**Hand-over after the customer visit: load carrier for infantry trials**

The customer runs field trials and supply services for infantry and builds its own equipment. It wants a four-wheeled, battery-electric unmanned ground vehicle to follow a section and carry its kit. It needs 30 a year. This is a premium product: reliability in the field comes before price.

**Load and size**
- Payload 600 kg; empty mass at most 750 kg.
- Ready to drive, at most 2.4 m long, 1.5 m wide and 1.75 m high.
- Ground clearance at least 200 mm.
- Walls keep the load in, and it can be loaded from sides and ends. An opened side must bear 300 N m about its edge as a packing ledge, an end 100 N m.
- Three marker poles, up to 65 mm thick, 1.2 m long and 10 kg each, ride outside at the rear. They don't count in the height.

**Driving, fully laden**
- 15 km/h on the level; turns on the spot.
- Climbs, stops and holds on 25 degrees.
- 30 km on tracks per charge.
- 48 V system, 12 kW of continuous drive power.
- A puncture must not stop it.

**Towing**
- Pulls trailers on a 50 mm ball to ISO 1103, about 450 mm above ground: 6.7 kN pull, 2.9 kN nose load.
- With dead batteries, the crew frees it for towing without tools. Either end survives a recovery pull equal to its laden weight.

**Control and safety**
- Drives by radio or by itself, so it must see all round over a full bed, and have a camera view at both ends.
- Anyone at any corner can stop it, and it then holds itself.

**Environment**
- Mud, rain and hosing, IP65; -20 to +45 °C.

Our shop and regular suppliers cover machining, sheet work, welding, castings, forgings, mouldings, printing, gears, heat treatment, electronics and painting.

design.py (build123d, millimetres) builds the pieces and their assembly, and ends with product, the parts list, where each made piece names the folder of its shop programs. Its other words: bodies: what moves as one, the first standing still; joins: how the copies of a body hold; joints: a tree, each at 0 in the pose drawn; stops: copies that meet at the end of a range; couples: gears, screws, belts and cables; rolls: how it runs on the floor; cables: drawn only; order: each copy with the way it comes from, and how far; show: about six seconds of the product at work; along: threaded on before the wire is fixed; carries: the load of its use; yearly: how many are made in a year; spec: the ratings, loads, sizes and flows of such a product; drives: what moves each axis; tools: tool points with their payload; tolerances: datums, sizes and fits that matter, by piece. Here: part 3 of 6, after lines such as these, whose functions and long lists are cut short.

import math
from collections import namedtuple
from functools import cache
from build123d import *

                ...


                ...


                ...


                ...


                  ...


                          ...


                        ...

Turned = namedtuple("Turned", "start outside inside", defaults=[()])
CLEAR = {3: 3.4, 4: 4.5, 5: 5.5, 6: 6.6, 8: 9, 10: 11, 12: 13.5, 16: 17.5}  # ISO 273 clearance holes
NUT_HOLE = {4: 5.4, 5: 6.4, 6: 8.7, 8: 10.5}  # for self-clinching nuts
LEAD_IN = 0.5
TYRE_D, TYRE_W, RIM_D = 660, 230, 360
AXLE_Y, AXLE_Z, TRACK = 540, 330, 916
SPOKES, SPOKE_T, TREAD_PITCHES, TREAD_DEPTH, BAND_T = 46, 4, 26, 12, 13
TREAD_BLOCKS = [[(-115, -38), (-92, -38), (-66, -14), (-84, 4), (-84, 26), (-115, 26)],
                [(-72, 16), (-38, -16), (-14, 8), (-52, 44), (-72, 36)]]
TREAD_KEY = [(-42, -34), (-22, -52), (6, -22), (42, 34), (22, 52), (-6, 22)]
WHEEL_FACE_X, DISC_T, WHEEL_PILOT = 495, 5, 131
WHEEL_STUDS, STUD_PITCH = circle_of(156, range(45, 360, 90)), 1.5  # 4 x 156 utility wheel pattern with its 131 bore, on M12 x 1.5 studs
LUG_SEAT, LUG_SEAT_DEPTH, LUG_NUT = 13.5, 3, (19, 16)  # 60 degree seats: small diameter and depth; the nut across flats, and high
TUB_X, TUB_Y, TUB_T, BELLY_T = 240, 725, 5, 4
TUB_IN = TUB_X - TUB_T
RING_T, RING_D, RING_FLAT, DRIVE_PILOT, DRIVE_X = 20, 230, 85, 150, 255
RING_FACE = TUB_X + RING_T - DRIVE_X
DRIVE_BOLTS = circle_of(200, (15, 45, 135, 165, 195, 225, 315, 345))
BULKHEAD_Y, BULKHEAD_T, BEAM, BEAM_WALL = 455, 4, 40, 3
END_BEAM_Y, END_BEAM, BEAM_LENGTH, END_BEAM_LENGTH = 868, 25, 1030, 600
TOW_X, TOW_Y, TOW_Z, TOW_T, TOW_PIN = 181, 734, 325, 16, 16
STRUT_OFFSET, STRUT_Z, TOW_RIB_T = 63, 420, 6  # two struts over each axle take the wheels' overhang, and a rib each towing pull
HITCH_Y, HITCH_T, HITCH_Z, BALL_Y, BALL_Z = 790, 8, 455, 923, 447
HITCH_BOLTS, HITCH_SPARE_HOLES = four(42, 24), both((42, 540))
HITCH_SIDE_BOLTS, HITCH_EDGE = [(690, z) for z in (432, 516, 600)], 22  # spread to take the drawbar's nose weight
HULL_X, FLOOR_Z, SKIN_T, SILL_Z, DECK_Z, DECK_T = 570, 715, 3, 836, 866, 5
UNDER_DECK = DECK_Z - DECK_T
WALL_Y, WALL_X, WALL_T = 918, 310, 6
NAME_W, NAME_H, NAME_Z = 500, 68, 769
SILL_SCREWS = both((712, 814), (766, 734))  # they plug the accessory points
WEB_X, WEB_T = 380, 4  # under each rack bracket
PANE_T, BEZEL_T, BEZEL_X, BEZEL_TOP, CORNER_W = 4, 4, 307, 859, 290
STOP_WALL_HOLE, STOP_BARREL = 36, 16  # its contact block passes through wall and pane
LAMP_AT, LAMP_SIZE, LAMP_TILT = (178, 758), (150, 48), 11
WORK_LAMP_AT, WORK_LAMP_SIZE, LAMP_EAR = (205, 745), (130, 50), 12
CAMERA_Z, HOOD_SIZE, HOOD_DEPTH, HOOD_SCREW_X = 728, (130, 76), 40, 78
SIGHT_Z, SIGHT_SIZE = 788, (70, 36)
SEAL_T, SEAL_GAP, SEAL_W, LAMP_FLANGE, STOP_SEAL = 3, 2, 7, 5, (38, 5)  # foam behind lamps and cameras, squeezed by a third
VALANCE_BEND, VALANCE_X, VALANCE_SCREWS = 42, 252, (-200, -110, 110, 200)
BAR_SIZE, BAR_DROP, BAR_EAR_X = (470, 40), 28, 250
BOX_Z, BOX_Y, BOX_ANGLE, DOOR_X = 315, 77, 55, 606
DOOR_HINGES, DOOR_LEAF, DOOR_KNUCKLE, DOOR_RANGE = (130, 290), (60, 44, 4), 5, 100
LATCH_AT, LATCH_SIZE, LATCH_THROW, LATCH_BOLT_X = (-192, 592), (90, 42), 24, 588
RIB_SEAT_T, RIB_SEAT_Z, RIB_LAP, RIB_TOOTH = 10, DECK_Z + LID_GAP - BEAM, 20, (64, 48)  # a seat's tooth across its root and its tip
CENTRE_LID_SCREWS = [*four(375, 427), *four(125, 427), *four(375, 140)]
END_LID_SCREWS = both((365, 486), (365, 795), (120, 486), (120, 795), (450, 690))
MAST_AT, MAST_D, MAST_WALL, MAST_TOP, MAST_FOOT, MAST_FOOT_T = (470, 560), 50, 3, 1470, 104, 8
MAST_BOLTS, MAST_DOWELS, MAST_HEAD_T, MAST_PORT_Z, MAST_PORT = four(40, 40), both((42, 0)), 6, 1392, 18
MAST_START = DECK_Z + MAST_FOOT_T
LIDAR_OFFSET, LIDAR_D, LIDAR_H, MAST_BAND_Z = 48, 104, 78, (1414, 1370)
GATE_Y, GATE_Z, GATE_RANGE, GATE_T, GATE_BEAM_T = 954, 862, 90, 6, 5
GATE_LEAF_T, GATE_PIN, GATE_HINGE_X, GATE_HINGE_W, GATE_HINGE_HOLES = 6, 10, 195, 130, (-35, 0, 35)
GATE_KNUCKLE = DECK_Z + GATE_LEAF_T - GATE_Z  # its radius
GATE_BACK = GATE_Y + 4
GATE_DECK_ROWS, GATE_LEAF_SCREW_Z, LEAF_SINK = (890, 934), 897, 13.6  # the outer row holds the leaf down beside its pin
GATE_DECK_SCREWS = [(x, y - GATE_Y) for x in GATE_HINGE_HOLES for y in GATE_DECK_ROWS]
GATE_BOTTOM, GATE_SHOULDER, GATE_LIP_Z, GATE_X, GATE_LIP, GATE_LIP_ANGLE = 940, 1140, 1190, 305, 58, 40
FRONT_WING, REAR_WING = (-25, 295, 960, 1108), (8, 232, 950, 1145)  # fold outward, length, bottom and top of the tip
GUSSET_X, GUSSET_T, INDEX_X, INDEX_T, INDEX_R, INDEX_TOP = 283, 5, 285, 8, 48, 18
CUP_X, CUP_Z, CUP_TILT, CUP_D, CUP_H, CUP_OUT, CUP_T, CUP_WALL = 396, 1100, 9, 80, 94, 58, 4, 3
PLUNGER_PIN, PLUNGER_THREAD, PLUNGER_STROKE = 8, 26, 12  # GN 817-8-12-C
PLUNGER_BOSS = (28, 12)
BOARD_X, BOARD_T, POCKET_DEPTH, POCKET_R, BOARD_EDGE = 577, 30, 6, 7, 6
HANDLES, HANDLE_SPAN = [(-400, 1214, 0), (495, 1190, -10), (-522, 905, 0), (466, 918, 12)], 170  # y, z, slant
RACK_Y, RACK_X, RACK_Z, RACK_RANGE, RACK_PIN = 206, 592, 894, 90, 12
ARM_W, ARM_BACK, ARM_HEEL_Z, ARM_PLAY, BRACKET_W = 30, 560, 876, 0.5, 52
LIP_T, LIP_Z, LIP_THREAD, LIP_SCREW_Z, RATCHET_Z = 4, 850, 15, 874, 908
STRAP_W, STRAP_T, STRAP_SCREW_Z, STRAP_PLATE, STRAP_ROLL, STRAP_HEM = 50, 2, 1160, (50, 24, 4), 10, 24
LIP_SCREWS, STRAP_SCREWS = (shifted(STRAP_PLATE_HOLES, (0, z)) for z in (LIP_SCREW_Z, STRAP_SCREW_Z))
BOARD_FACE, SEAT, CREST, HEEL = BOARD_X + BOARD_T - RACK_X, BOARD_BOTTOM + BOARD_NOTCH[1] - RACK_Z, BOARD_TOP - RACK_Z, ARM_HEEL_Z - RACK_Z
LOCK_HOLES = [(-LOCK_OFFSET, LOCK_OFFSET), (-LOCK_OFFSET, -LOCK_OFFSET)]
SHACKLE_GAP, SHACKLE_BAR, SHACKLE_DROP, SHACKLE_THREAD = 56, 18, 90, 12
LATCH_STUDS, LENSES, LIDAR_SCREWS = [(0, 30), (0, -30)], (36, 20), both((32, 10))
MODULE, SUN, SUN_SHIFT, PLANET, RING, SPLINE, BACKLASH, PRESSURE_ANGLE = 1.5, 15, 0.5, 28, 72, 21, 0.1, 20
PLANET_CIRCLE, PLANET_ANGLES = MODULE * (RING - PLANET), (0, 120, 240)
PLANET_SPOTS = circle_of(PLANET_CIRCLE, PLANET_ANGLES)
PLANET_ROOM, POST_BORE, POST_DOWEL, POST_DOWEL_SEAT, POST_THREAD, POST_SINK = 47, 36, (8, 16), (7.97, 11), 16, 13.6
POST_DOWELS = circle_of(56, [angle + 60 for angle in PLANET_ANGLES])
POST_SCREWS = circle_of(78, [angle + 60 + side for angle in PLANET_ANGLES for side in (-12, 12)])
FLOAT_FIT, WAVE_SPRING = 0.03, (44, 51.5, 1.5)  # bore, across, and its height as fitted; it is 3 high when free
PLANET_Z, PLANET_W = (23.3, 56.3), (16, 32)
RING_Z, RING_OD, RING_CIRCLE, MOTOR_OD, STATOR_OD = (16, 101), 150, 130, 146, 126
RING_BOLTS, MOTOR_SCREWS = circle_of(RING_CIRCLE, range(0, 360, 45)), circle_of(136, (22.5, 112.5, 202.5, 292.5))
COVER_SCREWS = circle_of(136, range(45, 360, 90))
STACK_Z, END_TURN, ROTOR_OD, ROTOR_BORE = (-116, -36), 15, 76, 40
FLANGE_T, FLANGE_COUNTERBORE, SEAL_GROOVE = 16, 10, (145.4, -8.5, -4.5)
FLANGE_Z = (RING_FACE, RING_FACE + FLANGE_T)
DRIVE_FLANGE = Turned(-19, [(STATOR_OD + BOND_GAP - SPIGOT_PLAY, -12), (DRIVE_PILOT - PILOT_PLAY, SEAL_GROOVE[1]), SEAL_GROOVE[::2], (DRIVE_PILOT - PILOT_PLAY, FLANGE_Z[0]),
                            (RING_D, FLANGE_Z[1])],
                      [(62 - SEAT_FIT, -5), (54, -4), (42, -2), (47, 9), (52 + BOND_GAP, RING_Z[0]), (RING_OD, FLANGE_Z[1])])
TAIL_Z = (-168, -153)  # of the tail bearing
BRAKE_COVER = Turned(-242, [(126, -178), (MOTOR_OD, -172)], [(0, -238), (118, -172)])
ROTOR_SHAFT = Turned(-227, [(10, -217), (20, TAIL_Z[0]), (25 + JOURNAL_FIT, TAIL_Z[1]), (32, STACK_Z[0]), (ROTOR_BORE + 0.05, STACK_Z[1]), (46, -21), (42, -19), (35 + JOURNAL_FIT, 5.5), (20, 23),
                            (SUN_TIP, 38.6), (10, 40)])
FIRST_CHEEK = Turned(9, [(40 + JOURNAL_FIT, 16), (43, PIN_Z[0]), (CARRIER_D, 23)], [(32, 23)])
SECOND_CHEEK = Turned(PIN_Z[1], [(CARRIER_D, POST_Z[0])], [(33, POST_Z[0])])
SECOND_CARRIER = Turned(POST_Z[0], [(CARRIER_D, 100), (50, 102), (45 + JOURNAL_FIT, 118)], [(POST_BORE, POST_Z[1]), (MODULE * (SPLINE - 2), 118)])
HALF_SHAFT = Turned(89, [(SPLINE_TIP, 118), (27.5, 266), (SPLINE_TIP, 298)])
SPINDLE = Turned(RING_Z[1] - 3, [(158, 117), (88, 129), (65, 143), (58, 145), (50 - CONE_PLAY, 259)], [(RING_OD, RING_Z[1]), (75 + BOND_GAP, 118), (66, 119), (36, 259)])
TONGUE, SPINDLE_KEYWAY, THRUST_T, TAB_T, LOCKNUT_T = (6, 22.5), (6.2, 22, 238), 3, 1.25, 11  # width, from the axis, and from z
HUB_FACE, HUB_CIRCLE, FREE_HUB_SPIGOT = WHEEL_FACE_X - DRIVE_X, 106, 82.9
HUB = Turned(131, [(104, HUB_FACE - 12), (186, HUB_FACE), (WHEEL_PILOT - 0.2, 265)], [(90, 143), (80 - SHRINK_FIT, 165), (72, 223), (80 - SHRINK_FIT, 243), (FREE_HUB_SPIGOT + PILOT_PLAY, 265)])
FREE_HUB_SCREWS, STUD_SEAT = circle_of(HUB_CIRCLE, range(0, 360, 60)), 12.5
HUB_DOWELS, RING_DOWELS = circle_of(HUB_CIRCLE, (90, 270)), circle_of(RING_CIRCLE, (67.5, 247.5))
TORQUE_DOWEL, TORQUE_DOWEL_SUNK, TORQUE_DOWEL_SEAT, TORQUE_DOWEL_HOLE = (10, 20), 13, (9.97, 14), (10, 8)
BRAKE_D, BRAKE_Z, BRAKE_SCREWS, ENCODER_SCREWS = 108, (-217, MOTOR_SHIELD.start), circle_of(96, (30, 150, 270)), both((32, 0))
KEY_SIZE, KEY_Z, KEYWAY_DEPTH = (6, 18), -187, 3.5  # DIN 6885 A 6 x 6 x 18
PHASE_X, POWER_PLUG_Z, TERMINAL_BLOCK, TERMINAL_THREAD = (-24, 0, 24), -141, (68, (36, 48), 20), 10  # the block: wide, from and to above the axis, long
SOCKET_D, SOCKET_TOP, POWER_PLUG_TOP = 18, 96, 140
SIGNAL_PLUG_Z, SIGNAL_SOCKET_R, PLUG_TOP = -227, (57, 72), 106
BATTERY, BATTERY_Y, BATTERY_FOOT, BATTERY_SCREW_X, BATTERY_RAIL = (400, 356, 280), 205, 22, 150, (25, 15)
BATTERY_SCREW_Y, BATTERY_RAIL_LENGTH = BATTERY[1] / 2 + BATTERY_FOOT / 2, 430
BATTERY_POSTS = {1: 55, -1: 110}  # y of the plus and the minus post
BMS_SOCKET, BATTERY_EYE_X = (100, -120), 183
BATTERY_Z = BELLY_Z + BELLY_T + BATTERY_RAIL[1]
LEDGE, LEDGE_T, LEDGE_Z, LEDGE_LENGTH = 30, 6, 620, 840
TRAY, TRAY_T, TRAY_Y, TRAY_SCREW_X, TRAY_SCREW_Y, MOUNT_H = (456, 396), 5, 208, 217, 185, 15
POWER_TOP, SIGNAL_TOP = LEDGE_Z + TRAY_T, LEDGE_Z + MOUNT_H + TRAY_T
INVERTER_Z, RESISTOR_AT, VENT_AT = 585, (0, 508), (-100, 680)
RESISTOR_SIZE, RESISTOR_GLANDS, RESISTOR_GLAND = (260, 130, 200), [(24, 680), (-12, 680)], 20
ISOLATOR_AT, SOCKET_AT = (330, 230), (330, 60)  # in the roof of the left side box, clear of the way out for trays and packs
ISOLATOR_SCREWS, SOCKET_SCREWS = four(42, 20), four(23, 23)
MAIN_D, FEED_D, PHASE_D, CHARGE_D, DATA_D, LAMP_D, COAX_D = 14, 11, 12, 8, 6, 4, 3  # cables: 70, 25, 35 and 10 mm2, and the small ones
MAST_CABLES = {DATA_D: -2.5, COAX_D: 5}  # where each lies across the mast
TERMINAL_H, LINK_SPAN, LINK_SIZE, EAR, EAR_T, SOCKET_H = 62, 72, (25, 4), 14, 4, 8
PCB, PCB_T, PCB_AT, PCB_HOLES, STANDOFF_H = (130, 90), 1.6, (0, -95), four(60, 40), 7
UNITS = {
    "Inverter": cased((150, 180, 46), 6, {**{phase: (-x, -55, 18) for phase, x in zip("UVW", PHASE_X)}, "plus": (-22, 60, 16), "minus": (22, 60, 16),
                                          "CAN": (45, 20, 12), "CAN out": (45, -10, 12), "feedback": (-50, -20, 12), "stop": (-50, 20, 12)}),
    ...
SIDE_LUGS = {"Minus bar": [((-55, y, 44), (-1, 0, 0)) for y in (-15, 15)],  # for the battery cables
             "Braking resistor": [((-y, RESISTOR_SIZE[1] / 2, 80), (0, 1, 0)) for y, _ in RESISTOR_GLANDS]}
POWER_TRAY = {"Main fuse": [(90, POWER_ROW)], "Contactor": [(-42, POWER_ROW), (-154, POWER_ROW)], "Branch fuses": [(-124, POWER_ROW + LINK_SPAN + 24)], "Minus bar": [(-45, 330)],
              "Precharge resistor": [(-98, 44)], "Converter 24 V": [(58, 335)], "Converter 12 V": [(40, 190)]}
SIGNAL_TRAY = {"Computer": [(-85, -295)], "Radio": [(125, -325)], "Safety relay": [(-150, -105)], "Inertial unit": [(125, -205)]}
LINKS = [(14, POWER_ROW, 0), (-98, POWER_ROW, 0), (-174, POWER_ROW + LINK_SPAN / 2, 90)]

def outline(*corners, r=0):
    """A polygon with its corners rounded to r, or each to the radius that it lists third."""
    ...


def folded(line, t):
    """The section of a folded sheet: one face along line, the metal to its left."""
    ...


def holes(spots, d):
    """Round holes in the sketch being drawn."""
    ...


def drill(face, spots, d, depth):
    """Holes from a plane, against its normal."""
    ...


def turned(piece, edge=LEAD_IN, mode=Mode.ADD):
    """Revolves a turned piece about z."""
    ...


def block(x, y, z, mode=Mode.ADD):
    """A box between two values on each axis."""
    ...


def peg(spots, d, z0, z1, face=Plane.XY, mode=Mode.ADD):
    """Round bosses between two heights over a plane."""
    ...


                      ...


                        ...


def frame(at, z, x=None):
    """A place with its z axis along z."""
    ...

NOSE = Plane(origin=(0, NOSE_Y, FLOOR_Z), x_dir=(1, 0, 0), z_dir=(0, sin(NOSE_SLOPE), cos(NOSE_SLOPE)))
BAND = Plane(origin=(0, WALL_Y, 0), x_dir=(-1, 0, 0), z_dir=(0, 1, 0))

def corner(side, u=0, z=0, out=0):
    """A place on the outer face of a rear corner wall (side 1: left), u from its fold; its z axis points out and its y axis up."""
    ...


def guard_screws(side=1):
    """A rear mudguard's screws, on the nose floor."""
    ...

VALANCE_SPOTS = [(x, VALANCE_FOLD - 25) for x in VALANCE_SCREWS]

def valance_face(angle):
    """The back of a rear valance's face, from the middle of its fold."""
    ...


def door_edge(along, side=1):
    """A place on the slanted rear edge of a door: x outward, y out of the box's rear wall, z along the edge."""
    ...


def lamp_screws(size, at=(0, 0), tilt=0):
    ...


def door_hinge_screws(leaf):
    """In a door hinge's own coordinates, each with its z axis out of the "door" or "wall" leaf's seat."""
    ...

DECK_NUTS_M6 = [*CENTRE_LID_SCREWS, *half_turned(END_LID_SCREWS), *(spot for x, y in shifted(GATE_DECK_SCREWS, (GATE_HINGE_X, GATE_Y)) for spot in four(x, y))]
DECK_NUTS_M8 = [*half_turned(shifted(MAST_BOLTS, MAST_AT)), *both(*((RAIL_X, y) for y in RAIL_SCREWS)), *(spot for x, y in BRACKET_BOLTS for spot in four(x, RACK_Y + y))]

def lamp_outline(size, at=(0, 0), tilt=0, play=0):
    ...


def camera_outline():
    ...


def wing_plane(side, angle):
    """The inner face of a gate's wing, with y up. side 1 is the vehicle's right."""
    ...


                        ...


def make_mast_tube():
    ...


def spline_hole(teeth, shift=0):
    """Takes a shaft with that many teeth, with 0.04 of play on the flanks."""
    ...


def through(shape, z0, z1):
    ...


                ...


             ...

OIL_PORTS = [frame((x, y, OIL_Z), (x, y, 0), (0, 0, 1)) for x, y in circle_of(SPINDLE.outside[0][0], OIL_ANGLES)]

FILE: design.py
# ---------------------------------------------------------------- bought parts

HEADS = {"ISO4762": {4: (7, 4, 3), 5: (8.5, 5, 4), 6: (10, 6, 5), 8: (13, 8, 6), 12: (18, 12, 10)},  # across, high, key
         "ISO7380": {3: (5.7, 1.65, 2), 4: (7.6, 2.2, 2.5), 5: (9.5, 2.75, 3), 6: (10.5, 3.3, 4), 8: (14, 4.4, 5)},
         "ISO4017": {6: (10, 4, 0), 8: (13, 5.3, 0), 12: (18, 7.5, 0), 16: (24, 10, 0)},
         "ISO10642": {6: (13.44, 3.72, 4), 8: (17.9, 4.96, 5)}}
NUTS = {4: (7, 3.2, 5), 6: (10, 5.2, 7), 8: (13, 6.8, 9.2), 12: (18, 10.8, 14.4), 16: (24, 14.8, 19.6)}  # across flats, hexagon, with collar
CLINCH = {5: (8.7, 2), 6: (11, 4)}
BLIND_NUTS = {5: (8.7, 11, 8), 6: (11, 12, 9), 8: (13, 16, 13)}  # across, long, thread; closed, so that no water passes the screw


def hexagon(flats, z0, z1, mode=Mode.ADD):
    with BuildSketch(at_z(z0)) as shape:
        RegularPolygon(flats / 2, 6, major_radius=False)
    extrude(shape.sketch, amount=z1 - z0, dir=(0, 0, 1), mode=mode)


def lathe_shape(*corners):
    with BuildSketch(Plane.XZ) as half:
        add(outline(*corners))
    revolve(half.sketch, Axis.Z)


@cache
def screw(name):
    standard, size = name.split(" M")
    d, length = map(int, size.split("x"))
    across, high, key = HEADS[standard][d]
    with BuildPart() as part:
        shank = [(0, -length), (0.4 * d, -length), (d / 2, 0.1 * d - length)]
        if standard == "ISO10642":
            lathe_shape(*shank, (d / 2, -high), (across / 2, 0), (0, 0))
            hexagon(key, -0.6 * high, 0, Mode.SUBTRACT)
        elif standard == "ISO4017":
            lathe_shape(*shank, (d / 2, 0), (0, 0))
            hexagon(across, 0, high)
        else:
            crown = [(across / 2, 0.9 * high), (0.44 * across, high)] if standard == "ISO4762" else [(across / 2, 0.15 * high), (0.42 * across, 0.62 * high), (0.26 * across, high)]
            lathe_shape(*shank, (d / 2, 0), (across / 2, 0), *crown, (0, high))
            hexagon(key, 0.4 * high, high, Mode.SUBTRACT)
    return part.part


@cache
def tapping_screw(d=6.3, length=25):
    with BuildPart() as part:
        lathe_shape((0, -length), (0.1 * d, -length), (d / 2, 0.8 * d - length), (d / 2, 0), (6, 0), (6, 3), (4, 5.2), (0, 5.2))
        hexagon(3, 3, 5.2, Mode.SUBTRACT)
    return part.part


@cache
def lock_nut(d):
    flats, high, total = NUTS[d]
    with BuildPart() as part:
        hexagon(flats, 0, high)
        lathe_shape((0, high), (0.47 * flats, high), (0.4 * flats, total), (0, total))
        Hole(d / 2)
    return part.part


@cache
def lug_nut():
    """z = 0 is the face of the wheel, in which its cone seats."""
    flats, high = LUG_NUT
    cone = (flats - LUG_SEAT) / 2 / tan(30) - LUG_SEAT_DEPTH
    with BuildPart() as part:
        lathe_shape((0, -LUG_SEAT_DEPTH), (LUG_SEAT / 2, -LUG_SEAT_DEPTH), (flats / 2, cone), (0, cone))
        hexagon(flats, cone, high - LUG_SEAT_DEPTH)
        Hole(6)
    return part.part


@cache
def plain(start, outside, inside=(), edge=0):
    """A bought part that is round."""
    with BuildPart() as part:
        turned(Turned(start, list(outside), list(inside)), edge)
    return part.part


def sleeve(bore, d, length, edge=0): return plain(0, ((d, length),), ((bore, length),), edge)
def clinch_nut(d): return plain(-0.9, ((NUT_HOLE[d], 0), CLINCH[d]), ((d, CLINCH[d][1]),))
def blind_nut(d): return plain(-0.9, ((NUT_HOLE[d], 0), BLIND_NUTS[d][:2]), ((d, BLIND_NUTS[d][2]), (0, BLIND_NUTS[d][1])))
def dowel(d, length): return plain(0, ((d, length),), edge=0.6)
def inner_ring(bore, d, width): return sleeve(bore, bore + 0.32 * (d - bore), width, 0.5)
def outer_ring(bore, d, width): return sleeve(bore + 0.32 * (d - bore) + 0.1, d, width, 0.5)


@cache
def taper_ring(cup):
    """32010 X, 50 x 80 x 20: the cup's back is at z = 20."""
    with BuildPart() as part:
        lathe_shape(*([(37.05, 4.5), (40, 4.5), (40, 20, 1), (33.05, 20)] if cup else [(25, 0, 1), (37, 0), (37, 4.5), (33, 20), (25, 20)]))
    return part.part


@cache
def o_ring(bore, cord):
    with BuildPart() as part:
        Torus((bore + cord) / 2, cord / 2)
    return part.part


@cache
def e_clip():
    with BuildPart() as part:
        turned(Turned(0, [(20, 1.2)], [(10, 1.2)]), 0)
        block((0, 12), (-4.2, 4.2), (0, 1.2), Mode.SUBTRACT)
    return part.part


@cache
def slotted_nut():
    with BuildPart() as part:
        turned(Turned(0, [(61, 2), (70, LOCKNUT_T)], [(50, LOCKNUT_T)]), 0)
        with PolarLocations(35, 4):
            Box(5, 6, 30, mode=Mode.SUBTRACT)
    return part.part


@cache
def tongued_washer(t, tabs=0):
    """Its tongue lies in the spindle's keyway. Of a tab washer's tabs, the first is bent into a slot of the nut."""
    width, reach = TONGUE
    with BuildPart() as part:
        turned(Turned(0, [(61, t)], [(50.1, t)]), 0)
        block(plus_minus(width), (reach, 26), (0, t))
        if tabs:
            with PolarLocations(30, tabs):
                Box(4, 5.8, t, align=(Align.MIN, Align.CENTER, Align.MIN))
            with PolarLocations(34, tabs - 1, 360 / tabs, 360 - 360 / tabs):
                Box(3, 5.8, t, align=(Align.MIN, Align.CENTER, Align.MIN))
            block((32.75, 34), (-2.9, 2.9), (0, t + 5))
    return part.part


@cache
def gland(thread, flats, length, high, bore):
    with BuildPart() as part:
        lathe_shape((0, -length), (thread / 2, -length), (thread / 2, 0.3 * high), (0.54 * flats, 0.3 * high), (0.54 * flats, 0.75 * high), (0.4 * flats, high), (0, high))
        hexagon(flats, 0, 0.16 * high)
        Hole(bore / 2)
    return part.part


def power_socket():
    seat = TERMINAL_BLOCK[1][1]
    return plain(seat - TERMINAL_THREAD + 2, ((8, seat), (SOCKET_D, SOCKET_TOP)), ((0, SOCKET_TOP - 26), (8, SOCKET_TOP)), LEAD_IN)


def power_plug(): return plain(SOCKET_TOP - 25, ((8, SOCKET_TOP), (22, POWER_PLUG_TOP - 12), (17, POWER_PLUG_TOP)), edge=LEAD_IN)
def signal_plug(): return plain(SIGNAL_SOCKET_R[1] - 5.5, ((15, PLUG_TOP - 14), (10, PLUG_TOP)), ((12, SIGNAL_SOCKET_R[1]), (0, PLUG_TOP)))


@cache
def signal_socket():
    seat = BRAKE_COVER.outside[0][0] / 2
    with BuildPart() as part:
        peg([(0, 0)], 12, *SIGNAL_SOCKET_R)
        hexagon(15, seat, seat + 3)
    return part.part


@cache
def drain_plug():
    with BuildPart() as part:
        peg([(0, 0)], 8, -8, 0)
        hexagon(4, -4, 0, Mode.SUBTRACT)
    return part.part


@cache
def vent():
    with BuildPart() as part:
        peg([(0, 0)], 12, -8, 0)
        hexagon(16, 0, 3)
        peg([(0, 0)], 15, 3, 8)
    return part.part


@cache
def edge_trim(w, h, r, t):
    """A rubber channel round an opening in a sheet of thickness t."""
    with BuildPart() as part:
        with BuildSketch(at_z(-1.5)):
            RectangleRounded(w + 10, h + 10, r + 5)
            RectangleRounded(w - 3, h - 3, r - 1.5, mode=Mode.SUBTRACT)
        extrude(amount=t + 3)
        with BuildSketch():
            Rectangle(w + 12, h + 12)
            RectangleRounded(w, h, r, mode=Mode.SUBTRACT)
        extrude(amount=t, mode=Mode.SUBTRACT)
    return part.part


@cache
def breather():
    with BuildPart() as part:
        peg([(0, 0)], 8, -8, 0)
        hexagon(10, 0, 5)
        peg([(0, 0)], 9, 5, 10)
    return part.part


@cache
def stator():
    (z0, z1), (width, (low, high), length) = STACK_Z, TERMINAL_BLOCK
    with BuildPart() as part:
        turned(Turned(z0 - END_TURN, [(116, z0), (STATOR_OD, z1), (116, z1 + END_TURN)], [(84, z0), (ROTOR_OD + 1.5, z1), (84, z1 + END_TURN)]))
        block(plus_minus(width), (low, high), (z0 - END_TURN - length, z0 - END_TURN + 1))
        drill(Plane.ZX.offset(high), [(POWER_PLUG_Z, x) for x in PHASE_X], 8, TERMINAL_THREAD)
    return part.part


@cache
def key():
    with BuildPart() as part:
        with BuildSketch(Plane.ZX.offset(10 - KEYWAY_DEPTH)), Locations((KEY_Z, 0)):
            SlotOverall(KEY_SIZE[1], KEY_SIZE[0])
        extrude(amount=KEY_SIZE[0])
    return part.part


@cache
def brake_body():
    z0, z1 = BRAKE_Z
    with BuildPart() as part:
        turned(Turned(z0, [(BRAKE_D, z1)], [(36, z1 - 12), (82, z1 - 3.8), (36, z1)]))
        drill(at_z(z1), BRAKE_SCREWS, CLEAR[6], z1 - z0)
        peg(ENCODER_SCREWS, 4, z0, z0 + 10, mode=Mode.SUBTRACT)
    return part.part


@cache
def brake_disc():
    z1 = BRAKE_Z[1]
    with BuildPart() as part:
        turned(Turned(z1 - 23, [(34, z1 - 11.9), (80, z1 - 3.9), (34, z1 - 1)], [(20, z1 - 1)]), 0)
        block(plus_minus(KEY_SIZE[0]), (0, 12.8), (z1 - 23, z1), Mode.SUBTRACT)
    return part.part


@cache
def encoder():
    z = BRAKE_Z[0]
    with BuildPart() as part:
        with BuildSketch(at_z(z)):
            SlotOverall(76, 14)
        extrude(amount=-3)
        peg([(0, 0)], 50, z - 16, z)
        peg([(0, 0)], 21, z - 12, z, mode=Mode.SUBTRACT)
        drill(at_z(z), ENCODER_SCREWS, CLEAR[4], 3)
    return part.part

@cache
def free_hub():
    z = top(HUB)
    with BuildPart() as part:
        turned(Turned(z - 4, [(FREE_HUB_SPIGOT, z), (124, z + 10), (90, z + 60), (84, z + 78)], [(56, z + 2), (MODULE * (SPLINE - 2), top(HALF_SHAFT) + 0.5), (0, z + 70), (64, z + 78)]), 1)
        through(spline_hole(SPLINE), z + 2, top(HALF_SHAFT) + 0.5)
        drill(at_z(z + 10), FREE_HUB_SCREWS, CLEAR[8], 10)
        peg(HUB_DOWELS, TORQUE_DOWEL_HOLE[0], z, z + TORQUE_DOWEL_HOLE[1], mode=Mode.SUBTRACT)
    return part.part


@cache
def free_hub_dial():
    z = top(HUB) + 70
    with BuildPart() as part:
        peg([(0, 0)], 64, z, z + 12)
        peg([(0, 0)], 54, z + 5, z + 12, mode=Mode.SUBTRACT)
        block((-28, 28), (-6, 6), (z + 5, z + 12))
    return part.part


@cache
def tyre():
    """Tread, shear band and spokes, about the tyre's middle plane."""
    outer, half = TYRE_D / 2, TYRE_W / 2
    band, root = outer - TREAD_DEPTH, RIM_D / 2 + 4
    with BuildPart() as tread:
        for k in range(TREAD_PITCHES):
            normal = Vector(cos(360 * k / TREAD_PITCHES), sin(360 * k / TREAD_PITCHES))
            with BuildSketch(Plane(origin=normal * (band - 8), x_dir=(0, 0, 1), z_dir=normal)):
                for corners in TREAD_BLOCKS:
                    Polygon(*corners, align=None)
                    Polygon(*((-x, -y) for x, y in corners), align=None)
                Polygon(*TREAD_KEY, align=None)
        extrude(amount=TREAD_DEPTH + 10)
        with BuildSketch(Plane.XZ):
            with BuildLine():
                Polyline((outer - 7, -half), (band - BAND_T, -half), (band - BAND_T, half), (outer - 7, half))
                ThreePointArc((outer - 7, half), (outer, 0), (outer - 7, -half))
            make_face()
        revolve(axis=Axis.Z, mode=Mode.INTERSECT)
    with BuildPart() as part:
        with BuildSketch():
            Circle(band - BAND_T + 1)
            Circle(band - BAND_T, mode=Mode.SUBTRACT)
            for k in range(SPOKES):
                foot, knee, head = (Vector(circle_of(2 * r, [360 * k / SPOKES + lean])[0]) for r, lean in ((root - 2, 0.9 * (-1) ** k), ((root + band) / 2, 1.4), (band - BAND_T + 0.5, -0.9 * (-1) ** k)))
                side = Vector(0, 0, SPOKE_T / 2).cross(knee.normalized())
                Polygon(foot - side, knee - side, head - side, head + side, knee + side, foot + side, align=None)
            Circle(root)
            Circle(RIM_D / 2, mode=Mode.SUBTRACT)
        extrude(amount=half - 3, both=True)
        turned(Turned(-half, [(2 * band, half)], [(2 * (band - BAND_T) + 1, half)]), 0)
        add(tread.part)
    return part.part


@cache
def wheel_centre():
    rim, half, face = RIM_D / 2, TYRE_W / 2 - 3, WHEEL_FACE_X - TRACK / 2
    with BuildPart() as part:
        turned(Turned(-half, [(RIM_D, half)], [(RIM_D - 7, half)]))
        with BuildSketch(Plane.XZ):
            add(folded([(WHEEL_PILOT / 2, face), (98, face), (114, face + 16), (rim - 1, face + 2)], DISC_T))
        revolve(axis=Axis.Z)
        with BuildSketch(), PolarLocations(142, 4):
            Ellipse(17, 38)
        extrude(amount=half - 10, mode=Mode.SUBTRACT)
        with Locations(*((x, y, face + DISC_T) for x, y in WHEEL_STUDS)):
            CounterSinkHole(LUG_SEAT / 2, LUG_SEAT / 2 + LUG_SEAT_DEPTH * tan(30), DISC_T, 60)
    return part.part


@cache
def gate_hinge(moving):
    """About its pin; the fixed leaf lies inward, the moving one stands up."""
    r, half, third = GATE_KNUCKLE, GATE_HINGE_W / 2, GATE_HINGE_W / 5
    with BuildPart() as part:
        if moving:
            block((-half, half), (r - GATE_LEAF_T, r), (r + 0.5, GATE_LEAF_SCREW_Z - GATE_Z + 14))
            block((-third, third), (r - GATE_LEAF_T, r), (0, r + 1))
            peg([(0, 0)], 2 * r, -third, third, Plane.YZ)
            peg([(0, 0)], GATE_PIN + 0.1, -third, third, Plane.YZ, Mode.SUBTRACT)
            drill(Plane.ZX.offset(r), [(GATE_LEAF_SCREW_Z - GATE_Z, x) for x in GATE_HINGE_HOLES], CLEAR[6], GATE_LEAF_T)
        else:
            block((-half, half), (GATE_DECK_ROWS[0] - GATE_Y - 14, -r - 0.5), (r - GATE_LEAF_T, r))
            for x0, x1 in ((-half, -third - 0.3), (third + 0.3, half)):
                block((x0, x1), (-r - 1, 0), (r - GATE_LEAF_T, r))
                peg([(0, 0)], 2 * r, x0, x1, Plane.YZ)
            peg([(0, 0)], GATE_PIN, -half, half, Plane.YZ)
            with Locations(*((x, y, r) for x, y in GATE_DECK_SCREWS)):
                CounterSinkHole(CLEAR[6] / 2, LEAF_SINK / 2, GATE_LEAF_T, 90)
    return part.part


@cache
def door_hinge(moving):
    (length, width, t), c = DOOR_LEAF, DOOR_KNUCKLE
    half, third = length / 2, length / 5
    with BuildPart() as part:
        if moving:
            block((0, t), (-width, -1.5), (-half, half))
            block((0, t), (-2, c), (-third, third))
            peg([(c, c)], 12, -third, third)
            peg([(c, c)], 5.1, -third, third, mode=Mode.SUBTRACT)
        else:
            block((-width - 4, -1.5), (0, t), (-half, half))
            for z0, z1 in ((-half, -third - 0.3), (third + 0.3, half)):
                block((-2, c), (0, t), (z0, z1))
                peg([(c, c)], 12, z0, z1)
            peg([(c, c)], 5, -half, half)
        for at in door_hinge_screws("door" if moving else "wall"):
            peg([(0, 0)], CLEAR[5], 0, t, Plane(at), Mode.SUBTRACT)
    return part.part


@cache
def latch(moving):
    """A flush slide latch on the door's face; its bolt points along -x."""
    z = LATCH_BOLT_X - DOOR_X
    with BuildPart() as part:
        if moving:
            block((-90, 0), (-8, 8), (z - 4, z + 4))
            block((-16, -8), (-8, 8), (z, 4))
        else:
            with BuildSketch():
                RectangleRounded(*LATCH_SIZE, 4)
            extrude(amount=5, both=True)
            block((-10, 10), plus_minus(2 * LATCH_STUDS[0][1] + 16), (-SKIN_T - 3, -SKIN_T))
            with BuildSketch():
                RectangleRounded(LATCH_SIZE[0] - 33, LATCH_SIZE[1] - 13, 3)
            extrude(amount=z - 8)
            block((-30, LATCH_THROW + 1), (-8.2, 8.2), (z - 4.2, z + 4.2), Mode.SUBTRACT)
            block((-16, LATCH_THROW - 8), (-8.2, 8.2), (z, 5), Mode.SUBTRACT)
            drill(at_z(-SKIN_T), LATCH_STUDS, CLEAR[4], 3)
    return part.part


@cache
def plunger(moving, ring=False):
    """An indexing plunger with a knob or a pull ring; its pin stands out along +z from the end of its thread."""
    neck = -PLUNGER_THREAD - 8
    with BuildPart() as part:
        if moving:
            start, head = (-46, [(12, neck)]) if ring else (-62, [(28, -50), (18, neck)])
            turned(Turned(start, [*head, (PLUNGER_PIN - 0.05, -8), (11, -6), (PLUNGER_PIN - 0.05, PLUNGER_STROKE)]))
            if ring:
                with Locations(Plane.XZ * Pos(0, start - 8)):
                    Torus(13, 1.5)
        else:
            hexagon(17, neck, -PLUNGER_THREAD)
            peg([(0, 0)], 16, -PLUNGER_THREAD, 0)
            turned(Turned(neck, [(PLUNGER_PIN + 0.05, -8 - PLUNGER_STROKE), (11.2, -6), (PLUNGER_PIN + 0.05, 0)]), 0, Mode.SUBTRACT)
    return part.part


RATCHET_AT = (BOARD_FACE + LIP_T, RATCHET_Z - RACK_Z)  # its foot, from the rack's hinge pin
RATCHET_SPOOL, RATCHET_BOLT = (34, 34), (16, 114)  # from its foot


def over_crest(lift, t, front, rear):
    """The corners of a band over the top of board and arm, down to a height on each side."""
    face, back = BOARD_FACE + lift, ARM_BACK - RACK_X - lift
    return [(face + t, front), (face + t, CREST + lift + t, BOARD_EDGE + lift + t), (back - t, CREST + lift + t, 8 + lift + t), (back - t, rear), (back, rear),
            (back, CREST + lift, 8 + lift), (face, CREST + lift, BOARD_EDGE + lift), (face, front)]


def strap_end(face, way, screw_z):
    """The hem and the roll of a strap that lies on a face of the rack; way is 1 if that looks outward."""
    y = screw_z - RACK_Z
    roll = y - STRAP_PLATE[1] / 2 - STRAP_ROLL / 2
    with BuildSketch(mode=Mode.PRIVATE) as end:
        Polygon((face, roll), (face + 2 * way * STRAP_T, roll), (face + 2 * way * STRAP_T, y + STRAP_HEM), (face, y + STRAP_HEM), align=None)
        with Locations((face + way * STRAP_ROLL / 2, roll)):
            Circle(STRAP_ROLL / 2)
    return end.sketch


@cache
def long_strap():
    """From the arm's back over the board, with a sewn eye on the ratchet's bolt."""
    (x, y), back = shifted([RATCHET_BOLT], RATCHET_AT)[0], ARM_BACK - RACK_X
    with BuildPart() as part:
        with BuildSketch():
            add(outline(*over_crest(0, STRAP_T, y + 43, STRAP_SCREW_Z - RACK_Z), (x - 7, y), (x - 5, y)))
            add(strap_end(back, -1, STRAP_SCREW_Z))
            with Locations((x, y)):
                Circle(5 + STRAP_T + 0.2)
            holes([(x, y)], 10)
        extrude(amount=STRAP_W / 2, both=True)
        drill(Plane.YZ.offset(back), across_arm(STRAP_SCREWS), CLEAR[6], 2 * STRAP_T)
    return part.part


@cache
def short_strap():
    """From the lip to its coil on the ratchet's spool."""
    (x, y), face, hem = shifted([RATCHET_SPOOL], RATCHET_AT)[0], RATCHET_AT[0], LIP_SCREW_Z - RACK_Z + STRAP_HEM
    with BuildPart() as part:
        with BuildSketch():
            add(strap_end(face, 1, LIP_SCREW_Z))
            Polygon((face, hem), (face + STRAP_T, hem), (x - 20, y - 4), (x - 22, y - 4), align=None)
            with Locations((x, y)):
                Circle(23)
            holes([(x, y)], 20)
        extrude(amount=STRAP_W / 2, both=True)
        drill(Plane.YZ.offset(face + 2 * STRAP_T), across_arm(LIP_SCREWS), CLEAR[6], 2 * STRAP_T)
    return part.part


@cache
def wear_pad():
    with BuildPart() as part:
        with BuildSketch():
            add(outline(*over_crest(STRAP_T, STRAP_T, CREST - 16, CREST - 36)))
        extrude(amount=STRAP_W / 2, both=True)
    return part.part


@cache
def ratchet():
    with BuildPart() as part:
        block((0, 3), (12, 127), (-31, 31))
        for side in (1, -1):
            with BuildSketch(at_z(side * 32.5)):  # frame
                add(outline((0, 0, 5), (62, 0, 28), (62, 64, 20), (30, 132, 10), (0, 132, 5)))
            extrude(amount=1.5, both=True)
            with BuildSketch(at_z(side * 43)):  # lever
                add(outline((10, 8, 20), (60, 8, 20), (60, 122), (54, 228, 8), (32, 228, 8), (28, 102)))
            extrude(amount=2, both=True)
            with BuildSketch(at_z(side * 37.5)), Locations(RATCHET_SPOOL):  # ratchet wheel
                RegularPolygon(25, 11)
            extrude(amount=2, both=True)
        peg([RATCHET_SPOOL], 20, -49, 49)
        peg([RATCHET_BOLT], 10, -38, 38)
        peg([(43, 217)], 20, -50, 50)
        block((44, 48), (70, 102), (-42, 42))
        block((36, 56), (134, 140), (-42, 42))
    return part.part


@cache
def strap_handle():
    half = HANDLE_SPAN / 2
    with BuildPart() as part:
        with BuildSketch(Plane.XZ):
            add(folded([(-half - 13, 0), (-half + 16, 0), (-half + 40, 24), (half - 40, 24), (half - 16, 0), (half + 13, 0)], 6))
        extrude(amount=12, both=True)
        drill(at_z(6), both((half, 0)), 6.8, 6)
    return part.part


@cache
def shackle_bow():
    """About its pin, which lies along z; it hangs toward -y."""
    leg = SHACKLE_GAP / 2 + 11
    low = SHACKLE_BAR / 2 + leg - SHACKLE_DROP
    with BuildPart() as part:
        with BuildLine(Plane.YZ):
            Line((-15, leg), (low, leg))
            ThreePointArc((low, leg), (low - leg, 0), (low, -leg))
            Line((low, -leg), (-15, -leg))
        with BuildSketch(Plane.ZX.offset(-15)), Locations((leg, 0)):
            Circle(SHACKLE_BAR / 2)
        sweep()
        for side, d in ((1, TOW_PIN + 0.5), (-1, SHACKLE_THREAD)):
            z0, z1 = sorted((side * SHACKLE_GAP / 2, side * (SHACKLE_GAP / 2 + 24)))
            turned(Turned(z0, [(44, z1)]), 2)
            peg([(0, 0)], d, z0, z1, mode=Mode.SUBTRACT)
    return part.part


@cache
def shackle_pin():
    """Its shoulder tightens on the threaded ear."""
    z = SHACKLE_GAP / 2 + 24.5
    with BuildPart() as part:
        turned(Turned(-z - 1.5, [(SHACKLE_THREAD, -SHACKLE_GAP / 2), (TOW_PIN, z)]), 0)
        hexagon(24, z, z + 10)
    return part.part


@cache
def clevis():
    """DIN 71752 G16 x 32: its pin lies along x, its thread along +z."""
    with BuildPart() as part:
        block((-16, 16), (-16, 16), (-19, 40))
        peg([(0, 0)], 26, 40, 64)
        block(plus_minus(TOW_T), (-16, 16), (-19, 32), Mode.SUBTRACT)
        peg([(0, 0)], 16, 32, 64, mode=Mode.SUBTRACT)
        peg([(0, 0)], TOW_PIN + 0.5, -16, 16, Plane.YZ, Mode.SUBTRACT)
    return part.part


@cache
def rod_end():
    with BuildPart() as part:
        with Locations((0, 0, 50)):
            Sphere(24)
        block((-9, 9), (-30, 30), (0, 80), Mode.INTERSECT)
        peg([(0, 50)], 24, -11, 11, Plane.YZ)
        peg([(0, 0)], 16, -22, 30)
        hexagon(24, 0, 8)
        peg([(0, 50)], 16, -11, 11, Plane.YZ, Mode.SUBTRACT)
    return part.part


@cache
def hitch():
    """A pintle hook with an ISO 1103 50 mm ball; y is up, z points back."""
    reach, ball = BALL_Y - HITCH_Y, BALL_Z - HITCH_Z
    with BuildPart() as part:
        with BuildSketch():
            RectangleRounded(120, 84, 14)
            holes(HITCH_BOLTS, CLEAR[12])
        extrude(amount=16)
        with BuildSketch(Plane(origin=(0, 0, 0), x_dir=(0, 0, 1), z_dir=(-1, 0, 0))):
            add(outline((10, -40), (70, -84, 10), (reach, -84), (reach, -48), (78, -48, 14), (52, -20, 14), (52, 36, 14), (84, 52, 12), (reach - 22, 46, 6), (reach - 16, ball + 28), (reach + 24, ball + 28, 6),
                        (reach + 24, 72, 24), (70, 92, 24), (24, 74, 12), (10, 40)))
        extrude(amount=20, both=True)
        up = Plane.ZX
        peg([(reach, 0)], 52, -88, -46, up)
        peg([(reach, 0)], 36, -104, -88, up)
        peg([(reach, 0)], 29, -46, ball, up)
        with Locations((0, ball, reach)):
            Sphere(25)
        peg([(56, 44)], 18, -27, 27, Plane.YZ)
    return part.part


@cache
def lamp(size, windows=0):
    """z = 0 is the wall's inner face; the lens stands flush with the pane."""
    front = WALL_T + PANE_T
    with BuildPart() as part:
        with BuildSketch(at_z(-24)):
            add(lamp_outline(size))
        extrude(amount=24 + front)
        with BuildSketch(at_z(-SEAL_GAP)):
            add(lamp_outline(size, play=SEAL_W))
            Rectangle(size[0] + 2 * LAMP_EAR + 14, 18)
        extrude(amount=-LAMP_FLANGE)
        peg(lamp_screws(size), 9, -SEAL_GAP, 0)
        drill(Plane.XY, lamp_screws(size), CLEAR[4], SEAL_GAP + LAMP_FLANGE)
        peg([(0, 0)], 10, -24 - SOCKET_H, -24)
        with BuildSketch(at_z(front)):
            if windows:
                RectangleRounded(size[0] - 24, size[1] - 28, 4)
            else:
                with GridLocations(14, 14, 10, 3):
                    Rectangle(11, 11)
        extrude(amount=-3 if windows else -1, mode=Mode.SUBTRACT)
    return part.part


@cache
def light_bar():
    with BuildPart() as part:
        with BuildSketch(at_z(-24)):
            RectangleRounded(*BAR_SIZE, 3)
        extrude(amount=24 + SKIN_T + 2)
        block(plus_minus(2 * BAR_EAR_X + 16), (-9, 9), (-8, 0))
        drill(Plane.XY, both((BAR_EAR_X, 0)), 5, 8)
        peg([(0, 0)], 10, -24 - SOCKET_H, -24)
    return part.part


@cache
def camera():
    """z = 0 is the back of its hood."""
    with BuildPart() as part:
        with BuildSketch(at_z(-38)):
            add(camera_outline())
        extrude(amount=38 - SEAL_GAP)
        block(plus_minus(2 * HOOD_SCREW_X + 16), (CAMERA_Z - 10, CAMERA_Z + 10), (-8, -SEAL_GAP))
        peg(both((HOOD_SCREW_X, CAMERA_Z)), 14, -SEAL_GAP, 0)
        peg(both((HOOD_SCREW_X, CAMERA_Z)), 10, -8, -5, mode=Mode.SUBTRACT)
        drill(Plane.XY, both((HOOD_SCREW_X, CAMERA_Z)), CLEAR[5], 5)
        for z, d in zip((CAMERA_Z, SIGHT_Z), LENSES):
            peg([(0, z)], d, -SEAL_GAP, 8)
        peg([(0, SIGHT_Z - 12)], 12, -38 - SOCKET_H, -38)
    return part.part


@cache
def stop_button():
    with BuildPart() as part:
        lathe_shape((0, -STOP_BARREL), (11, -STOP_BARREL), (11, 0), (15, 0), (15, 8), (12, 8), (12, 14), (20, 14, 1), (20, 27, 5), (0, 30))
    return part.part


@cache
def lidar_case(cap):
    if cap:
        return plain(LIDAR_H - 22, ((LIDAR_D, LIDAR_H),), edge=4)
    with BuildPart() as part:
        turned(Turned(0, [(LIDAR_D, 18)]), 1)
        peg(LIDAR_SCREWS, 6, 0, 12, mode=Mode.SUBTRACT)
        peg([(9, MAST_CABLES[DATA_D])], 11, LIDAR_D / 2 - 2, LIDAR_D / 2 + 10, Plane.ZX)  # angled plug
    return part.part


@cache
def satellite_antenna():
    with BuildPart() as part:
        lathe_shape((0, LIDAR_H), (24, LIDAR_H), (24, LIDAR_H + 16, 12), (0, LIDAR_H + 16))
    return part.part


@cache
def thin_nut():
    with BuildPart() as part:
        hexagon(24, 0, 8)
        Hole(8)
    return part.part


@cache
def grommet(hole, t, *cables):
    """It closes round each cable, given as its diameter and its place."""
    with BuildPart() as part:
        turned(Turned(-2, [(hole + 4, 0), (hole, t), (hole + 4, t + 2)]), 0)
        for d, x in cables:
            drill(at_z(t + 2), [(x, 0)], d, t + 4)
    return part.part


@cache
def port_grommet():
    """As it sits in the curved wall of a mast."""
    z = MAST_PORT_Z - MAST_START
    with BuildPart() as part:
        turned(Turned(z - MAST_PORT, [(MAST_D + 4, z + MAST_PORT)], [(MAST_D - 2 * MAST_WALL - 4, z + MAST_PORT)]), 0)
        peg([(z, 0)], MAST_PORT + 4, 0, MAST_D, Plane.ZX, Mode.INTERSECT)
        add(make_mast_tube(), mode=Mode.SUBTRACT)
        for d, x in MAST_CABLES.items():
            peg([(z, x)], d, 0, MAST_D, Plane.ZX, Mode.SUBTRACT)
    return part.part


@cache
def battery():
    w, length, h = BATTERY
    with BuildPart() as part:
        with BuildSketch():
            RectangleRounded(w, length, 10)
        extrude(amount=h)
        block(plus_minus(w - 40), plus_minus(length + 2 * BATTERY_FOOT), (0, 6))
        drill(at_z(6), four(BATTERY_SCREW_X, BATTERY_SCREW_Y), CLEAR[8], 6)
        for side, y in BATTERY_POSTS.items():
            block((0, side * 30), (y - 16, y + 16), (h, h + 30))
            peg([(y, h + 17)], 20, *sorted((side * 30, side * (30 + SOCKET_H))), Plane.YZ)
            with Locations(Plane.YZ * Pos(0, h + 17, side * BATTERY_EYE_X)):
                Torus(16, 4.5)
        peg([BMS_SOCKET], 12, h, h + SOCKET_H)
    return part.part


@cache
def unit(name):
    (w, length, h), screws, thread, sockets, fins, terminals = UNITS[name]
    with BuildPart() as part:
        with BuildSketch():
            RectangleRounded(w, length, 5)
        extrude(amount=h)
        block(plus_minus(w - 2), plus_minus(length + 2 * EAR), (0, EAR_T))
        drill(at_z(EAR_T), screws, CLEAR[thread], EAR_T)
        if fins:
            with Locations((0, 0, h)), GridLocations(w / fins, 1, fins - 1, 1):
                Box(w / fins / 2, length * 0.45, 16, mode=Mode.SUBTRACT)
        for x, y, d in sockets.values():
            peg([(x, y)], d, h, h + SOCKET_H)
        if terminals:
            peg(terminals, 18, h, TERMINAL_H)
            drill(at_z(TERMINAL_H), terminals, 8, 16)
        for at in SIDE_LUGS.get(name, ()):
            peg([(0, 0)], 20, 0, SOCKET_H, Plane(frame(*at)))
    return part.part


@cache
def isolator():
    """z = 0 is the top of the floor; its key hangs along -z."""
    with BuildPart() as part:
        block((-52, 52), (-30, 30), (0, 40))
        peg([(0, 0)], 31, -30, 0)
        block((-15, 15), (-4, 4), (-52, -30))
        peg([(x, 22) for x in (-30, 0, 30)], 20, 30, 30 + SOCKET_H, Plane.XZ)
        peg(ISOLATOR_SCREWS, 5, 0, 12, mode=Mode.SUBTRACT)
    return part.part


@cache
def charge_socket():
    with BuildPart() as part:
        block((-30, 30), (-30, 30), (0, 5))
        peg([(0, 0)], 39, -30, 30)
        drill(at_z(5), SOCKET_SCREWS, CLEAR[5], 5)
    return part.part


# ---------------------------------------------------------------- where the copies stand

HERE, FLIP = Location(), Rot(180, 0, 0)
ENDS = [HERE, Rot(0, 0, 180)]  # rear then front, or left then right
DRIVES = [frame((side * DRIVE_X, y, AXLE_Z), (side, 0, 0), (0, side, 0)) for y in (-AXLE_Y, AXLE_Y) for side in (1, -1)]
WHEELS = ["front left", "front right", "rear left", "rear right"]


def each(places, *inner):
    """Each of the inner places, within each of the places."""
    return [outer * at for outer in places for at in inner]


def up(spots, z=0, face=Plane.XY): return [Location(face) * Pos(x, y, z) for x, y in spots]
def down(spots, z=0, face=Plane.XY): return [at * FLIP for at in up(spots, z, face)]
def in_drives(*inner): return each(DRIVES, *inner)
def axial(z): return in_drives(Pos(0, 0, z))


def tub_wall(side, spot, inside):
    """On a side of the lower hull, z off the wall and y up."""
    way = -side if inside else side
    return frame((side * (TUB_IN if inside else TUB_X), *spot), (way, 0, 0), (0, way, 0))


def corner_sheet(out, t):
    """A flat piece on each corner wall; the left rear one lies on its other face."""
    return each(ENDS, corner(-1, out=out), corner(1, out=out + t) * Rot(0, 180, 0))


def on_corners(spots, out): return each(ENDS, *(corner(side, u, z, out) for side in (-1, 1) for u, z in spots))


BAND_OUT = PANE_T + BEZEL_T
LAMPS = each(ENDS, *(corner(side, *LAMP_AT, -WALL_T) * Rot(0, 0, -side * LAMP_TILT) for side in (-1, 1)))
WORK_LAMPS = each(ENDS[1:], *up(both(WORK_LAMP_AT), -WALL_T, BAND))
CAMERAS = each(ENDS, Location(BAND.offset(PANE_T - HOOD_DEPTH)))
LIGHT_BAR = ENDS[1] * Location(valance_face(VALANCE_BEND)) * Pos(0, BAR_DROP)
GUARD_SPOTS = [*guard_screws(1), *guard_screws(-1)]
DOORS = [frame((side * DOOR_X, *LATCH_AT), (side, 0, 0), (0, 1, 0)) for side in (1, -1)]
DOOR_HINGE_PLACES = [door_edge(along, side) for side in (1, -1) for along in DOOR_HINGES]
GATE_HINGES = each(ENDS, *(Pos(x, GATE_Y, GATE_Z) for x in (GATE_HINGE_X, -GATE_HINGE_X)))
GATE_LEAF_SPOTS = both(*((GATE_HINGE_X + dx, GATE_LEAF_SCREW_Z) for dx in GATE_HINGE_HOLES))
GATE_PLANE = BAND.offset(GATE_BACK - WALL_Y)
GATE_PLUNGERS = each(ENDS, *(frame((side * GUSSET_X, GATE_Y + INDEX_R, GATE_Z), (side, 0, 0)) for side in (1, -1)))
HOLDERS = [Location(GATE_PLANE) * Pos(0, CUP_Z, GATE_T), *(Location(wing_plane(side, REAR_WING[0])) * Pos(side * (CUP_X - GATE_X), CUP_Z, GATE_T) for side in (1, -1))]
RACKS = each(ENDS, *(frame((RACK_X, y, RACK_Z), (0, -1, 0), (1, 0, 0)) for y in (-RACK_Y, RACK_Y)))
RACK_PLUNGERS = each(RACKS, Pos(*LOCK_HOLES[0], ARM_W / 2 + 2 * ARM_PLAY) * FLIP)
LIP_PLATE = frame((RATCHET_AT[0] + 2 * STRAP_T, LIP_SCREW_Z - RACK_Z, 0), (1, 0, 0), (0, 0, 1))
BACK_PLATE = frame((ARM_BACK - RACK_X - 2 * STRAP_T, STRAP_SCREW_Z - RACK_Z, 0), (-1, 0, 0), (0, 0, 1))
JAM_NUTS = [*each(GATE_PLUNGERS, Pos(0, 0, -GUSSET_T - PLUNGER_BOSS[1]) * FLIP), *each(RACK_PLUNGERS, Pos(0, 0, (ARM_W - BRACKET_W) / 2 + 2 * ARM_PLAY) * FLIP)]
HANDLE_PLACES = [frame((side * BOARD_X, y, z), (-side, 0, 0), (0, cos(slant), sin(slant))) for side in (1, -1) for y, z, slant in HANDLES]
MASTS = each(ENDS, Pos(*MAST_AT))
LIDARS = each(MASTS, Pos(0, LIDAR_OFFSET, MAST_TOP + MAST_HEAD_T))
SHACKLES = [frame((side * TOW_X, -TOW_Y, TOW_Z), (side, 0, 0), (0, side, 0)) for side in (1, -1)]
CLEVISES = [frame((x, TOW_Y, TOW_Z), (0, 1, 0), (math.copysign(1, x), 0, 0)) for x in (TOW_X, -TOW_X)]
HITCH = frame((0, HITCH_Y, HITCH_Z), (0, 1, 0), (-1, 0, 0))
BATTERIES = [Pos(0, y, BATTERY_Z) for y in (BATTERY_Y, -BATTERY_Y)]
ISOLATOR, CHARGE_SOCKET = frame((*ISOLATOR_AT, FLOOR_Z + SKIN_T), (0, 0, 1), (0, -1, 0)), frame((*SOCKET_AT, FLOOR_Z), (0, 0, -1), (0, 1, 0))
UNIT_PLACES = {"Inverter": [tub_wall(side, (y, INVERTER_Z), True) for y in (-AXLE_Y, AXLE_Y) for side in (1, -1)], "Braking resistor": [tub_wall(-1, RESISTOR_AT, False)],
               **{name: up(spots, POWER_TOP) for name, spots in POWER_TRAY.items()}, **{name: up(spots, SIGNAL_TOP) for name, spots in SIGNAL_TRAY.items()}}
LINK_PLACES = [Pos(x, y, POWER_TOP + TERMINAL_H) * Rot(0, 0, turn) for x, y, turn in LINKS]
PCB_PLACE = Pos(*PCB_AT, SIGNAL_TOP + STANDOFF_H)
SILL_NUTS = each(ENDS, *(frame((HULL_X - SKIN_T, y, z), (-1, 0, 0), (0, -1, 0)) for y, z in SILL_SCREWS))
BULKHEADS = each(ENDS, Location(Plane.XZ.offset(-BULKHEAD_Y - BULKHEAD_T / 2)))
LID_SCREWS = [*CENTRE_LID_SCREWS, *half_turned(END_LID_SCREWS)]
HOODS = each(ENDS, Location(BAND.offset(-WALL_T)))
BRACKET_SHIMS, BRACKET_NUTS = ([tub_wall(side, spot, inside) for side in (1, -1) for spot in HITCH_SIDE_BOLTS] for inside in (False, True))
POWER_PLUGS, SIGNAL_PLUGS = in_drives(*(frame((x, 0, POWER_PLUG_Z), (0, 1, 0)) for x in PHASE_X)), in_drives(frame((0, 0, SIGNAL_PLUG_Z), (0, 1, 0)))
PLANETS = [Rot(0, 0, angle) * Pos(PLANET_CIRCLE / 2, 0) * Rot(0, 0, 180 / PLANET) for angle in PLANET_ANGLES]
NUT_SEAT = HUB.inside[2][1] + 20  # the back of the outer wheel bearing


def unit_screws(names, thread):
    return [at for name in names if UNITS[name].thread == thread for at in each(UNIT_PLACES[name], *up(UNITS[name].screws, EAR_T))]


def tray_spots(y): return shifted(four(TRAY_SCREW_X, TRAY_SCREW_Y), (0, y))


PLACES = {
    # Hull
    "Left tub side": [Location(Plane.YZ.offset(TUB_IN))],
    "Right tub side": [Location(Plane.YZ.offset(-TUB_X))],
    "Belly": [HERE],
    "Drive ring": axial(RING_FACE - RING_T),
    "Bulkhead": BULKHEADS,
    "Axle strut": each(ENDS, *(Pos(0, AXLE_Y + y, STRUT_Z) for y in (STRUT_OFFSET, -STRUT_OFFSET))),
    "Tow rib": each(ENDS, *(Location(Plane.YZ.offset(x - TOW_RIB_T / 2)) for x in (TOW_X, -TOW_X))),
    "Rack web": each(ENDS, *(Location(Plane.XZ.offset(y - WEB_T / 2)) for y in (RACK_Y, -RACK_Y))),
    "Battery rail": each(BATTERIES, *up([(0, BATTERY_SCREW_Y), (0, -BATTERY_SCREW_Y)], -BATTERY_RAIL[1])),
    "Tray ledge": each(ENDS, Pos(TUB_IN, 0, LEDGE_Z) * Rot(0, 180, 0)),
    "Sponson floor": [HERE],
    "Left side box": [HERE],
    "Right side box": ENDS[1:],
    "Tow lug": each(ENDS, *(Location(Plane.YZ) * Pos(TOW_Y, TOW_Z, x - TOW_T / 2) for x in (TOW_X, -TOW_X))),
    "Sill": ENDS,
    "Name plate": each(ENDS, Location(Plane.YZ) * Pos(0, NAME_Z, HULL_X - 2 * SKIN_T)),
    "End wall": ENDS[1:],
    "Blank end wall": [HERE],
    "Deck beam": each(ENDS, Pos(0, BULKHEAD_Y, UNDER_DECK - BEAM / 2)),
    "Rib seat": each(ENDS, Pos(0, 0, RIB_SEAT_Z - RIB_SEAT_T)),

    "End beam": each(ENDS, Pos(0, END_BEAM_Y, UNDER_DECK - END_BEAM / 2)),
    "Deck": [Pos(0, 0, UNDER_DECK)],
    "Index plate": each(ENDS, *(Location(Plane.YZ) * Pos(GATE_Y, GATE_Z, x) for x in (INDEX_X, -INDEX_X - INDEX_T))),
    "Deck nut M6": down(DECK_NUTS_M6, UNDER_DECK),
    "Deck nut M8": down(DECK_NUTS_M8, UNDER_DECK),
    "Floor nut": each(ENDS, *up([*GUARD_SPOTS, *VALANCE_SPOTS], SKIN_T, NOSE)),
    "Inverter nut": each(UNIT_PLACES["Inverter"], *down(UNITS["Inverter"].screws, -TUB_T)),
    "Sill nut": SILL_NUTS,
    "Sill screw": each(SILL_NUTS, Pos(0, 0, -SKIN_T) * FLIP),
    "Socket nut": each([CHARGE_SOCKET], *down(SOCKET_SCREWS, -SKIN_T)),
    "Resistor nut": each(UNIT_PLACES["Braking resistor"], *down(UNITS["Braking resistor"].screws, -TUB_T)),
    "Vent": [tub_wall(1, VENT_AT, False)],
    "Box nut": each(DOOR_HINGE_PLACES, *(at * Pos(0, 0, -SKIN_T) * FLIP for at in door_hinge_screws("wall"))),
    # Wheel drives
    "Drive flange": DRIVES,
    "Motor housing": DRIVES,
    "Motor shield": DRIVES,
    "Brake cover": DRIVES,
    "Rotor shaft": DRIVES,
    "Ring gear": DRIVES,
    "First planet": each(axial(PLANET_Z[0]), *PLANETS),
    "Second planet": each(axial(PLANET_Z[1]), *PLANETS),
    "First cheek": DRIVES,
    "First carrier": DRIVES,
    "Second cheek": DRIVES,
    "Second carrier": DRIVES,
    "Half shaft": DRIVES,
    "Second sun": DRIVES,
    "Spindle": DRIVES,
    "Hub": DRIVES,
    "Stator": DRIVES,
    "Rotor": DRIVES,
    "Motor bearing inner": axial(DRIVE_FLANGE.start),
    "Motor bearing outer": axial(DRIVE_FLANGE.start),
    "Tail bearing inner": axial(TAIL_Z[0]),
    "Tail bearing outer": axial(TAIL_Z[0]),
    "Wave spring": axial(TAIL_Z[0] - WAVE_SPRING[2]),
    "Cheek bearing inner": axial(FIRST_CHEEK.start),
    "Cheek bearing outer": axial(FIRST_CHEEK.start),
    "Carrier bearing inner": axial(SECOND_CARRIER.outside[1][1]),
    "Carrier bearing outer": axial(SECOND_CARRIER.outside[1][1]),
    "Wheel bearing cone": in_drives(Pos(0, 0, SPINDLE.outside[3][1]), Pos(0, 0, NUT_SEAT) * FLIP),
    "Wheel bearing cup": in_drives(Pos(0, 0, SPINDLE.outside[3][1]), Pos(0, 0, NUT_SEAT) * FLIP),
    "Thrust washer": axial(NUT_SEAT),
    "Tab washer": axial(NUT_SEAT + THRUST_T),
    "Bearing locknut": axial(NUT_SEAT + THRUST_T + TAB_T),
    "Hub seal": axial(HUB.start),
    "Motor seal": axial(DRIVE_FLANGE.inside[2][1]),
    "Hull seal": axial((SEAL_GROOVE[1] + SEAL_GROOVE[2]) / 2),
    "First pin": in_drives(*up(PLANET_SPOTS)),
    "First needle cage": in_drives(*up(PLANET_SPOTS, PLANET_Z[0])),
    "Second pin": in_drives(*up(PLANET_SPOTS)),
    "Second needle cage": in_drives(*up(PLANET_SPOTS, PLANET_Z[1])),
    "Post dowel": in_drives(*up(POST_DOWELS, SECOND_CHEEK.start)),
    "Post screw": in_drives(*down(POST_SCREWS, SECOND_CHEEK.start + (POST_SINK - HEADS["ISO10642"][6][0]) / 2)),
    "Brake key": DRIVES,
    "Brake": DRIVES,
    "Brake disc": DRIVES,
    "Encoder": DRIVES,
    "Encoder magnet": axial(ROTOR_SHAFT.start),
    "Breather": in_drives(OIL_PORTS[0]),
    "Drain plug": in_drives(OIL_PORTS[1]),
    "Power socket": POWER_PLUGS,
    "Power plug": POWER_PLUGS,
    "Signal socket": SIGNAL_PLUGS,
    "Signal plug": SIGNAL_PLUGS,
    "Resistor gland": [tub_wall(-1, at, False) for at in RESISTOR_GLANDS],
    "Housing screw": in_drives(*up(MOTOR_SCREWS, RING_Z[0] - FLANGE_COUNTERBORE)),
    "Cover screw": in_drives(*down(COVER_SCREWS, BRAKE_COVER.outside[0][1])),
    "Brake screw": in_drives(*down(BRAKE_SCREWS, BRAKE_Z[0])),
    "Encoder screw": in_drives(*down(ENCODER_SCREWS, BRAKE_Z[0] - 3)),
    "Ring dowel": in_drives(*up(RING_DOWELS, RING_Z[0] - TORQUE_DOWEL_SUNK)),
    "Ring bolt": in_drives(*up(RING_BOLTS, SPINDLE.outside[0][1])),
    "Drive bolt": in_drives(*up(DRIVE_BOLTS, FLANGE_Z[1])),
    # Wheels
    "Wheel stud": in_drives(*up(WHEEL_STUDS, HUB_FACE)),
    "Wheel nut": in_drives(*up(WHEEL_STUDS, HUB_FACE + DISC_T)),
